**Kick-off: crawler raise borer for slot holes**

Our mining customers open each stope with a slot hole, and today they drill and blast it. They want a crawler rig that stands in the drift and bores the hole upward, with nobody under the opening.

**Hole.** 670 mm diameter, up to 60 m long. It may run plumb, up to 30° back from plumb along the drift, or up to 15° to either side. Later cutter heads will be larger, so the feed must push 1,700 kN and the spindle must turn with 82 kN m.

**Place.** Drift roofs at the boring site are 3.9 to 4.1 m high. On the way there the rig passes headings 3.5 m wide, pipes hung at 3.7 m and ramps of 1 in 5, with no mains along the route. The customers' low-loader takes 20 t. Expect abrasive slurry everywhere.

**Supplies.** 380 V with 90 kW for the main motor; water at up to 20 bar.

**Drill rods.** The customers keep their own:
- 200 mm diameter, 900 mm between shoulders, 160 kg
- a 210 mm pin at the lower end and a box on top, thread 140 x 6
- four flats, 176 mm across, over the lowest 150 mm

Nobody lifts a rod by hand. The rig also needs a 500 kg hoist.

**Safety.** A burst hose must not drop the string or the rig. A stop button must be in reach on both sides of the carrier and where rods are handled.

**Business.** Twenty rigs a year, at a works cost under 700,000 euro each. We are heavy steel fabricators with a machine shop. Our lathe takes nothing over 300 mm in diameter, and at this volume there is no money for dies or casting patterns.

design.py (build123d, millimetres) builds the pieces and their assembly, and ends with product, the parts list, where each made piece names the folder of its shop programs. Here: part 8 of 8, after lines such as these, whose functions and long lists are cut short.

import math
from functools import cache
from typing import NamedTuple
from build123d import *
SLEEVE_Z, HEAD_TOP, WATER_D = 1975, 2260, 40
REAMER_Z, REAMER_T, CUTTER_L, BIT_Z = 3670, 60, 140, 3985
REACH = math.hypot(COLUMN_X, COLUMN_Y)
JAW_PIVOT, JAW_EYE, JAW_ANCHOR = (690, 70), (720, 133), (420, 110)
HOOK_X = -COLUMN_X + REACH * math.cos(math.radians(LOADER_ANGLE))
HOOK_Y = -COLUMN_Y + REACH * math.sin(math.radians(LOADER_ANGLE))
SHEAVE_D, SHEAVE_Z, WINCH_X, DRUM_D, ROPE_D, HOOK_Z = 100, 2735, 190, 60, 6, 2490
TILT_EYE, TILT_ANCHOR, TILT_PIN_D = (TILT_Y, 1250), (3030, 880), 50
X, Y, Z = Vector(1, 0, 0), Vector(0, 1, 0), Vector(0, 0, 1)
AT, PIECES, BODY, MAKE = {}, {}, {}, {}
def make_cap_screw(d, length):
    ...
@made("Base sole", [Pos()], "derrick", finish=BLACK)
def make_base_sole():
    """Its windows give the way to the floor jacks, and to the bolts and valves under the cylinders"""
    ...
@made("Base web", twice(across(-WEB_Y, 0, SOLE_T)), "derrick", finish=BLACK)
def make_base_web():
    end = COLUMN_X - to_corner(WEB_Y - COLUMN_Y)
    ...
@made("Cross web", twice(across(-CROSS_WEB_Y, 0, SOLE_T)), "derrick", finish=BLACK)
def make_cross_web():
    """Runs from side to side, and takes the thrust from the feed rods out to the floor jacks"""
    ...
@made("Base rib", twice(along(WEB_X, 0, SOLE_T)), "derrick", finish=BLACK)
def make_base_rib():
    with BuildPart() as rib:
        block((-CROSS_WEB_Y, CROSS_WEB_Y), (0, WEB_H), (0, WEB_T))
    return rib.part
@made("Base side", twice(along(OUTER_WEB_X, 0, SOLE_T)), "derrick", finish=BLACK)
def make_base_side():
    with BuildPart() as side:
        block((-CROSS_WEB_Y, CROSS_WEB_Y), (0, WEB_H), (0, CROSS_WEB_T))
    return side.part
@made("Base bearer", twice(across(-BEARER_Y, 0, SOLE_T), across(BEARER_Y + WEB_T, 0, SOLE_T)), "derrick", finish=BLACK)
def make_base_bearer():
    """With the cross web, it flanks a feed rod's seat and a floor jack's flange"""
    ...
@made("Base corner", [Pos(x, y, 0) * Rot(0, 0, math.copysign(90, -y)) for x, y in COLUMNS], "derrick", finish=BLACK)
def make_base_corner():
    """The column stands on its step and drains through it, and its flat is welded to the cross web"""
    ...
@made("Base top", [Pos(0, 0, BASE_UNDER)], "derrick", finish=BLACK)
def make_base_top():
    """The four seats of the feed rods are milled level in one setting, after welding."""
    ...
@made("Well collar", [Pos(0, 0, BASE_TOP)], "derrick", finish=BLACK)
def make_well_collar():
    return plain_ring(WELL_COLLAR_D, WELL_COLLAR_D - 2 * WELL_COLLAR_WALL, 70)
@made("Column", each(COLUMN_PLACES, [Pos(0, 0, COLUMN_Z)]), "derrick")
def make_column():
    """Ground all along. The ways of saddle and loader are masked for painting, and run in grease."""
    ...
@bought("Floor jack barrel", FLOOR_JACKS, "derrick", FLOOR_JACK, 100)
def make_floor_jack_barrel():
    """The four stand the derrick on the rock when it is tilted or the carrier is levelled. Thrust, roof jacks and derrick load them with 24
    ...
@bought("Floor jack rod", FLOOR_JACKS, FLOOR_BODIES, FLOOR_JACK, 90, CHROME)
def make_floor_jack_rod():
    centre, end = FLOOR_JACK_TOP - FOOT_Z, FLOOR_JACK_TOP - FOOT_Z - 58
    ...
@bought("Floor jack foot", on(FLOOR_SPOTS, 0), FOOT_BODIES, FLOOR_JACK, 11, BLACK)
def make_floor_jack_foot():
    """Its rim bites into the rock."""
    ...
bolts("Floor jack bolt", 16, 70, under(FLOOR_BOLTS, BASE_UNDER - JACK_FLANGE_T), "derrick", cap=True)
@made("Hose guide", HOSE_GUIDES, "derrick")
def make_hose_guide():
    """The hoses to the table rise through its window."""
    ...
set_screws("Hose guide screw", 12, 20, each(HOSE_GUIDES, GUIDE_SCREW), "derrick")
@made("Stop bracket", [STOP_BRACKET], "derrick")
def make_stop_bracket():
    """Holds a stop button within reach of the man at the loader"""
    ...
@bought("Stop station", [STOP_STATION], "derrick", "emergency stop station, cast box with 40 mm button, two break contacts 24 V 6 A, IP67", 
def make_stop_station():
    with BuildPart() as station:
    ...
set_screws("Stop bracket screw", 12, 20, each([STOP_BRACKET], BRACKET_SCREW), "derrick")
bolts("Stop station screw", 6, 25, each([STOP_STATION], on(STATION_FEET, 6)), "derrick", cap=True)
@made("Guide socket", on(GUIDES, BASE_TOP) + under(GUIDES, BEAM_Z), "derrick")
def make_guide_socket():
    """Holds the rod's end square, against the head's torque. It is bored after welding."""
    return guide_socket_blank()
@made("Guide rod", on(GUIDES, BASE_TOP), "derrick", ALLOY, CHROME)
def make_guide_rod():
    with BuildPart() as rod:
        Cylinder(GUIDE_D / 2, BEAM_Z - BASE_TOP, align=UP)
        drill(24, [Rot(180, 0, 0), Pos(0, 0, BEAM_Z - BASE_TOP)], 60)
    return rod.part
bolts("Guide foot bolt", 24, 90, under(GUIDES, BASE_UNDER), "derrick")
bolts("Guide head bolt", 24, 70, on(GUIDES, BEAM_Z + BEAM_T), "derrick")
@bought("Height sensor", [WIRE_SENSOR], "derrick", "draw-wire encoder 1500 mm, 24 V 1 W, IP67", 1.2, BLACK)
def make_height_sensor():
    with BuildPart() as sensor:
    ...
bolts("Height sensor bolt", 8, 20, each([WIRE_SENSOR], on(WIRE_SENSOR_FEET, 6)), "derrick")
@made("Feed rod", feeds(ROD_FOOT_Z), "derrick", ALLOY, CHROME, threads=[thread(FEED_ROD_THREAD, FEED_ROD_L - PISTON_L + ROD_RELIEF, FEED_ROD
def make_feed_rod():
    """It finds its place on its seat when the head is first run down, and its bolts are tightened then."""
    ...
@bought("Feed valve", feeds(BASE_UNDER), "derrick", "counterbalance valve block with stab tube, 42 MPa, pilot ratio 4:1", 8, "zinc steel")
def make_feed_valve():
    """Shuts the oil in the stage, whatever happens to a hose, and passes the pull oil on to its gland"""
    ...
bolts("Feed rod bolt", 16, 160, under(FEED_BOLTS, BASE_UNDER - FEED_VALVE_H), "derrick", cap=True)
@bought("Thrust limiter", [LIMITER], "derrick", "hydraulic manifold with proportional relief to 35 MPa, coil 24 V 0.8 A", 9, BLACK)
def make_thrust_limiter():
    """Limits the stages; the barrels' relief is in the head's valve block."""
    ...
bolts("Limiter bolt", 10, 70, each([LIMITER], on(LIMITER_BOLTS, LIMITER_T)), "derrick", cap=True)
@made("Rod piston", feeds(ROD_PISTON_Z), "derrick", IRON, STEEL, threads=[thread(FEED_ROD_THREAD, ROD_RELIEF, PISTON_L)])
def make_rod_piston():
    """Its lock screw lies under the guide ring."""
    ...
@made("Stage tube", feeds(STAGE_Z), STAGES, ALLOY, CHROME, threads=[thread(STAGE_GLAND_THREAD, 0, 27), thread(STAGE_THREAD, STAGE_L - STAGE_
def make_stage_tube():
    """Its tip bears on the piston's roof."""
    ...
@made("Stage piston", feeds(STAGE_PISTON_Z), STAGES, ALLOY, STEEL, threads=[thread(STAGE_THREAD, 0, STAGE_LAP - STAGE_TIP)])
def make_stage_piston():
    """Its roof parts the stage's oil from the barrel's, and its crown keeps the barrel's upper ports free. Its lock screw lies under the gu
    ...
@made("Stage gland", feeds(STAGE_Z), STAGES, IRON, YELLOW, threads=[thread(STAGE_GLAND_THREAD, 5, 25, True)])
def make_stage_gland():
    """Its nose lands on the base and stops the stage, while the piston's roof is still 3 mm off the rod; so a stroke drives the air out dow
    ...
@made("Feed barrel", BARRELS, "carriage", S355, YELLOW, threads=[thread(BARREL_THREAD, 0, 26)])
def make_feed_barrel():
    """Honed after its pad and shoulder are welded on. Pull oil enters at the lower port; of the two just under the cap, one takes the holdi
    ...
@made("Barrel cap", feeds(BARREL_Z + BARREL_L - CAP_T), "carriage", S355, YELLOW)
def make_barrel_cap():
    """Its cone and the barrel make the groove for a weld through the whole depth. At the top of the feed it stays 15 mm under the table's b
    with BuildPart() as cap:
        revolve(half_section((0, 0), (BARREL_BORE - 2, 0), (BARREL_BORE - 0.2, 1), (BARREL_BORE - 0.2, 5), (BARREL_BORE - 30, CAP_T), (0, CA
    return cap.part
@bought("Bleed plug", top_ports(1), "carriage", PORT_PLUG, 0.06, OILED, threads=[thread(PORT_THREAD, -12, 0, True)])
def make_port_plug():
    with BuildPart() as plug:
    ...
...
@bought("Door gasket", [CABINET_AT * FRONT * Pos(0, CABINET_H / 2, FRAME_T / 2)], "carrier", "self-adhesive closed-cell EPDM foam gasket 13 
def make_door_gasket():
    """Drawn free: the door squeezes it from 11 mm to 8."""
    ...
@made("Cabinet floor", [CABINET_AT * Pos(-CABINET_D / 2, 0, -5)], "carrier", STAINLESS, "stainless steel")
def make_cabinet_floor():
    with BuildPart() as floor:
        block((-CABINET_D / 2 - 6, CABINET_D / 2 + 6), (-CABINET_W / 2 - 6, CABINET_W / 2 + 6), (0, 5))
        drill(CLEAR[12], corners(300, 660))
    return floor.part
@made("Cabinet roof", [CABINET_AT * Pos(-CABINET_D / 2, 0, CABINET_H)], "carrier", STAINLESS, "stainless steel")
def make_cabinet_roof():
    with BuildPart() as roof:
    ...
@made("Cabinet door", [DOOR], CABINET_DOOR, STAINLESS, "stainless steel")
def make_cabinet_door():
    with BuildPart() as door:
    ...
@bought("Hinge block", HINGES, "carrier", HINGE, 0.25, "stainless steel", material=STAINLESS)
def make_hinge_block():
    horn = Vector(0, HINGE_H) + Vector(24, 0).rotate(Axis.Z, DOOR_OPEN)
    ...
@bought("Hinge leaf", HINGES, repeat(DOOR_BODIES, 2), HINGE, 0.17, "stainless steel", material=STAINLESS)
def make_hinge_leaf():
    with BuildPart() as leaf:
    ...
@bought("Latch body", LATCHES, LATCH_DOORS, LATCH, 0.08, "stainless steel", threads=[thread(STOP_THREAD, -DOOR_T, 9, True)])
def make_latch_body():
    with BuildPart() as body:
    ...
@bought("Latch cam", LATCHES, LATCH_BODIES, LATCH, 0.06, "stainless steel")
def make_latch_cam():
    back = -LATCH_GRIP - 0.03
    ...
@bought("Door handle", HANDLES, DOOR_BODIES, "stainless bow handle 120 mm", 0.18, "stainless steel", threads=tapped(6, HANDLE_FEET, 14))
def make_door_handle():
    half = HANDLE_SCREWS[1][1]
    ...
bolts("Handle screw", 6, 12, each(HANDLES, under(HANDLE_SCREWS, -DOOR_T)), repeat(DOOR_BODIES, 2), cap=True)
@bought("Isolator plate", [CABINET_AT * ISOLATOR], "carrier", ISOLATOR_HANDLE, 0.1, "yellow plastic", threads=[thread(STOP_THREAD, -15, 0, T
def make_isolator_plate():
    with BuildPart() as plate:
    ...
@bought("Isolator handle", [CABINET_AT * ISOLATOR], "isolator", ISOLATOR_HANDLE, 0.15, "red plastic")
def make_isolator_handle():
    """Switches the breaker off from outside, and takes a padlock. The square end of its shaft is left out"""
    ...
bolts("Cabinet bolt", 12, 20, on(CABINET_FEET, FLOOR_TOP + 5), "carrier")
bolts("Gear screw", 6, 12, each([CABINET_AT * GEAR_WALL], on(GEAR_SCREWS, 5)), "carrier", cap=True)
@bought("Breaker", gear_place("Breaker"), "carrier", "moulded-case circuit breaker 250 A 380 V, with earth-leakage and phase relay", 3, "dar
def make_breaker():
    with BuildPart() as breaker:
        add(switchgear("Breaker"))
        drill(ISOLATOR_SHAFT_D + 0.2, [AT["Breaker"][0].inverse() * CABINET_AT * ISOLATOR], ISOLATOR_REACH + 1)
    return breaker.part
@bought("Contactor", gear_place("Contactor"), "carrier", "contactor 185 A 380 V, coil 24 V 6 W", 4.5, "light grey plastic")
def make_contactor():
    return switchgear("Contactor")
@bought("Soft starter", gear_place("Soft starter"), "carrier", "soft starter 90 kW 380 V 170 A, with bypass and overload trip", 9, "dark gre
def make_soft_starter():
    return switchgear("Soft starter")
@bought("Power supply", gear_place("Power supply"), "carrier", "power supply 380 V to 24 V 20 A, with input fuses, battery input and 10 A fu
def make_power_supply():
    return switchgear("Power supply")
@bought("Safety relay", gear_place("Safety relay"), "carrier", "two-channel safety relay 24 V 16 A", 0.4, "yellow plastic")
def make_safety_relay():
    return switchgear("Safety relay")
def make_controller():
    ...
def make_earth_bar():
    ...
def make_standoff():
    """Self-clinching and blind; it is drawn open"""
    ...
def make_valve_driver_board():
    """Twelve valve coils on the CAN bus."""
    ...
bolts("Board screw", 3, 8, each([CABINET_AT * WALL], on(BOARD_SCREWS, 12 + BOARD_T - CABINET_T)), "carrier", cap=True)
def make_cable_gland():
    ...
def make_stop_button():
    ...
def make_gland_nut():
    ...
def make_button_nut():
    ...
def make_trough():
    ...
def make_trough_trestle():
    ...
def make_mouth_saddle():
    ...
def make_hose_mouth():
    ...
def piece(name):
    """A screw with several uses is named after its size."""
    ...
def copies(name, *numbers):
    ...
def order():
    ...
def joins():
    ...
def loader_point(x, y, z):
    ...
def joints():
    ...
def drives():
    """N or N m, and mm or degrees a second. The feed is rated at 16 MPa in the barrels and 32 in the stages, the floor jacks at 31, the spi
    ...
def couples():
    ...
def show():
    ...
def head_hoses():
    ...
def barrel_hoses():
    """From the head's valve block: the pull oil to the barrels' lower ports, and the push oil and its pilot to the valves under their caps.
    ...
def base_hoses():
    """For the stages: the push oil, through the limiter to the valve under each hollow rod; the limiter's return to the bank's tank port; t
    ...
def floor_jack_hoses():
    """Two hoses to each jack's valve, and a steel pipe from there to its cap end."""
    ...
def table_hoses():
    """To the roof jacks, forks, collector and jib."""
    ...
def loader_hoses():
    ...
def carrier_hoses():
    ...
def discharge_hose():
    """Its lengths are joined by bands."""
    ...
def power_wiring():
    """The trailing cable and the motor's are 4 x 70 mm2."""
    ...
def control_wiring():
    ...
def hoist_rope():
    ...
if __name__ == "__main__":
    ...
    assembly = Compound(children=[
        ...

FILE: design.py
        *[at * make_controller() for at in AT["Controller"]],  # Controller
        *[at * make_earth_bar() for at in AT["Earth bar"]],  # Earth bar
        *[at * make_standoff() for at in AT["Standoff"]],  # Standoff
        *[at * make_valve_driver_board() for at in AT["Valve driver board"]],  # Valve driver board
        *[at * make_cap_screw(3, 8) for at in AT["Board screw"]],  # Board screw
        *[at * make_cable_gland() for at in AT["Cable gland"]],  # Cable gland
        *[at * make_stop_button() for at in AT["Stop button"]],  # Stop button
        *[at * make_gland_nut() for at in AT["Gland nut"]],  # Gland nut
        *[at * make_button_nut() for at in AT["Button nut"]],  # Button nut
        *[at * make_trough() for at in AT["Trough"]],  # Trough
        *[at * make_trough_trestle() for at in AT["Trough trestle"]],  # Trough trestle
        *[at * make_mouth_saddle() for at in AT["Mouth saddle"]],  # Mouth saddle
        *[at * make_hose_mouth() for at in AT["Hose mouth"]],  # Hose mouth
    ])
    bodies = {"carrier": []}
    for name in AT:
        for copy, body in zip(copies(name), BODY[name]):
            bodies.setdefault(body, []).append(copy)
    product = {
        "name": "Crawler slot raise borer", "yearly": 20, "pieces": {piece(name): entry for name, entry in PIECES.items()}, "bodies": bodies, "joins": joins(), "joints": joints(), "drives": drives(), "couples": couples(),
        "loops": [{"between": ["jaw rod", "jaw"], "at": list(loader_point(*JAW_EYE, ARM_MID)), "axis": [0, 0, 1]},
                  *[{"between": [f"{side} tilt rod", "tilt frame"], "at": [s * TILT_RAM_X, *TILT_EYE], "axis": [1, 0, 0]} for side, s in zip(("left", "right"), SIDES)]],
        "followers": [{"joint": "collar", "between": ["Wrench collar-1", "Lift plate-1"], "toward": -1}],
        "tools": [{"on": "Floating sleeve-1", "at": [0, 0, HEAD_TOP], "payload_kg": 11_000}, {"on": "Gripper plate-1", "at": list(loader_point(REACH, 0, ARM_MID)), "payload_kg": 200},
                  {"on": "Hook block-1", "at": [HOOK_X, HOOK_Y, HOOK_Z - 250], "payload_kg": 500}],
        "springs": [{"copy": copy, "from": ["carriage", list(at.position)], "to": ["carriage", list(at.position + Z * SPRING_L)]} for copy, at in zip(copies("Preload spring"), AT["Preload spring"])],
        # 380 V 200 A from the mine: trailing cable, breaker with its padlockable handle outside, contactor, soft starter, main motor (165 A). The fourth core goes to the earth bar, and from there to motor, cabinet, door and chassis.
        # 24 V 20 A from the power supply, which takes the diesel's battery while tramming: the controller and its sensors (1 A), the two lamps (1.7 A), and through the safety relay the contactor's coil and the five boards (0.8 A a coil, 12 coils at a time).
        # The boards take their orders over CAN, and switch the 60 coils of the valve bank's sections. Each drive and the cooler's fan has its section, the feed one for its barrels and one for its stages; load-holding valves and spring brakes shut when it centres.
        # The controller itself drives three coils (0.8 A each): the 3/2 valve of the motor's shift, and the feed's two proportional reliefs.
        # Height sensor, inclinometer, spindle encoder, loader encoder, the four fork switches, the collar switch, the bank's pressure sensors and the filter's level and temperature sensor each have a cable to the controller.
        # The controller turns the flats to the forks by the spindle's encoder, unscrews only with both forks home, and bores only with the floor jacks or the sole bearing, while it keeps the roof jacks at their set pressure.
        # It frees the tracks, and lifts the front levelling jacks, only while the inclinometer shows the derrick laid back by 45 degrees or more, and raises the derrick only with these jacks loaded.
        # Each of the three stop buttons (at the loader, on the cabinet, on the hood) opens both channels of the safety relay: the contactor drops, the valves centre and the diesel stops.
        "cables": [*hoist_rope(), *head_hoses(), *barrel_hoses(), *base_hoses(), *floor_jack_hoses(), *table_hoses(), *loader_hoses(), *discharge_hose(), *carrier_hoses(), *power_wiring(), *control_wiring()], "order": order(), "show": show(),
        "beside": [*copies("Rod cradle"), *copies("Drill rod")[1:], *copies("Thread protector")[1:], "Trough-1", "Trough trestle-1", *copies("Mouth saddle"), "Hose mouth-1"],
        "spec": {"grams": 18_000_000, "volts": 380, "watts": 90_000,  # the mass is an estimate, with 0.9 t of oil and fuel and 0.3 t of hoses
                 "loads": [{"on": "Floating sleeve-1", "newtons": 1_700_000, "way": [0, 0, -1]}, {"joint": "spindle", "newton_metres": 82_000}, {"on": "Hook block-1", "newtons": 5_000, "way": [0, 0, -1]},
                           {"in": "Feed barrel-1", "bar": 350}, {"in": "Stage tube-1", "bar": 350}],
                 "flows": [{"of": "water", "bar": 20, "in": [-78, 0, PORT_Z - 80], "out": [0, 0, BIT_Z + 40], "bore": 24}]},
    }
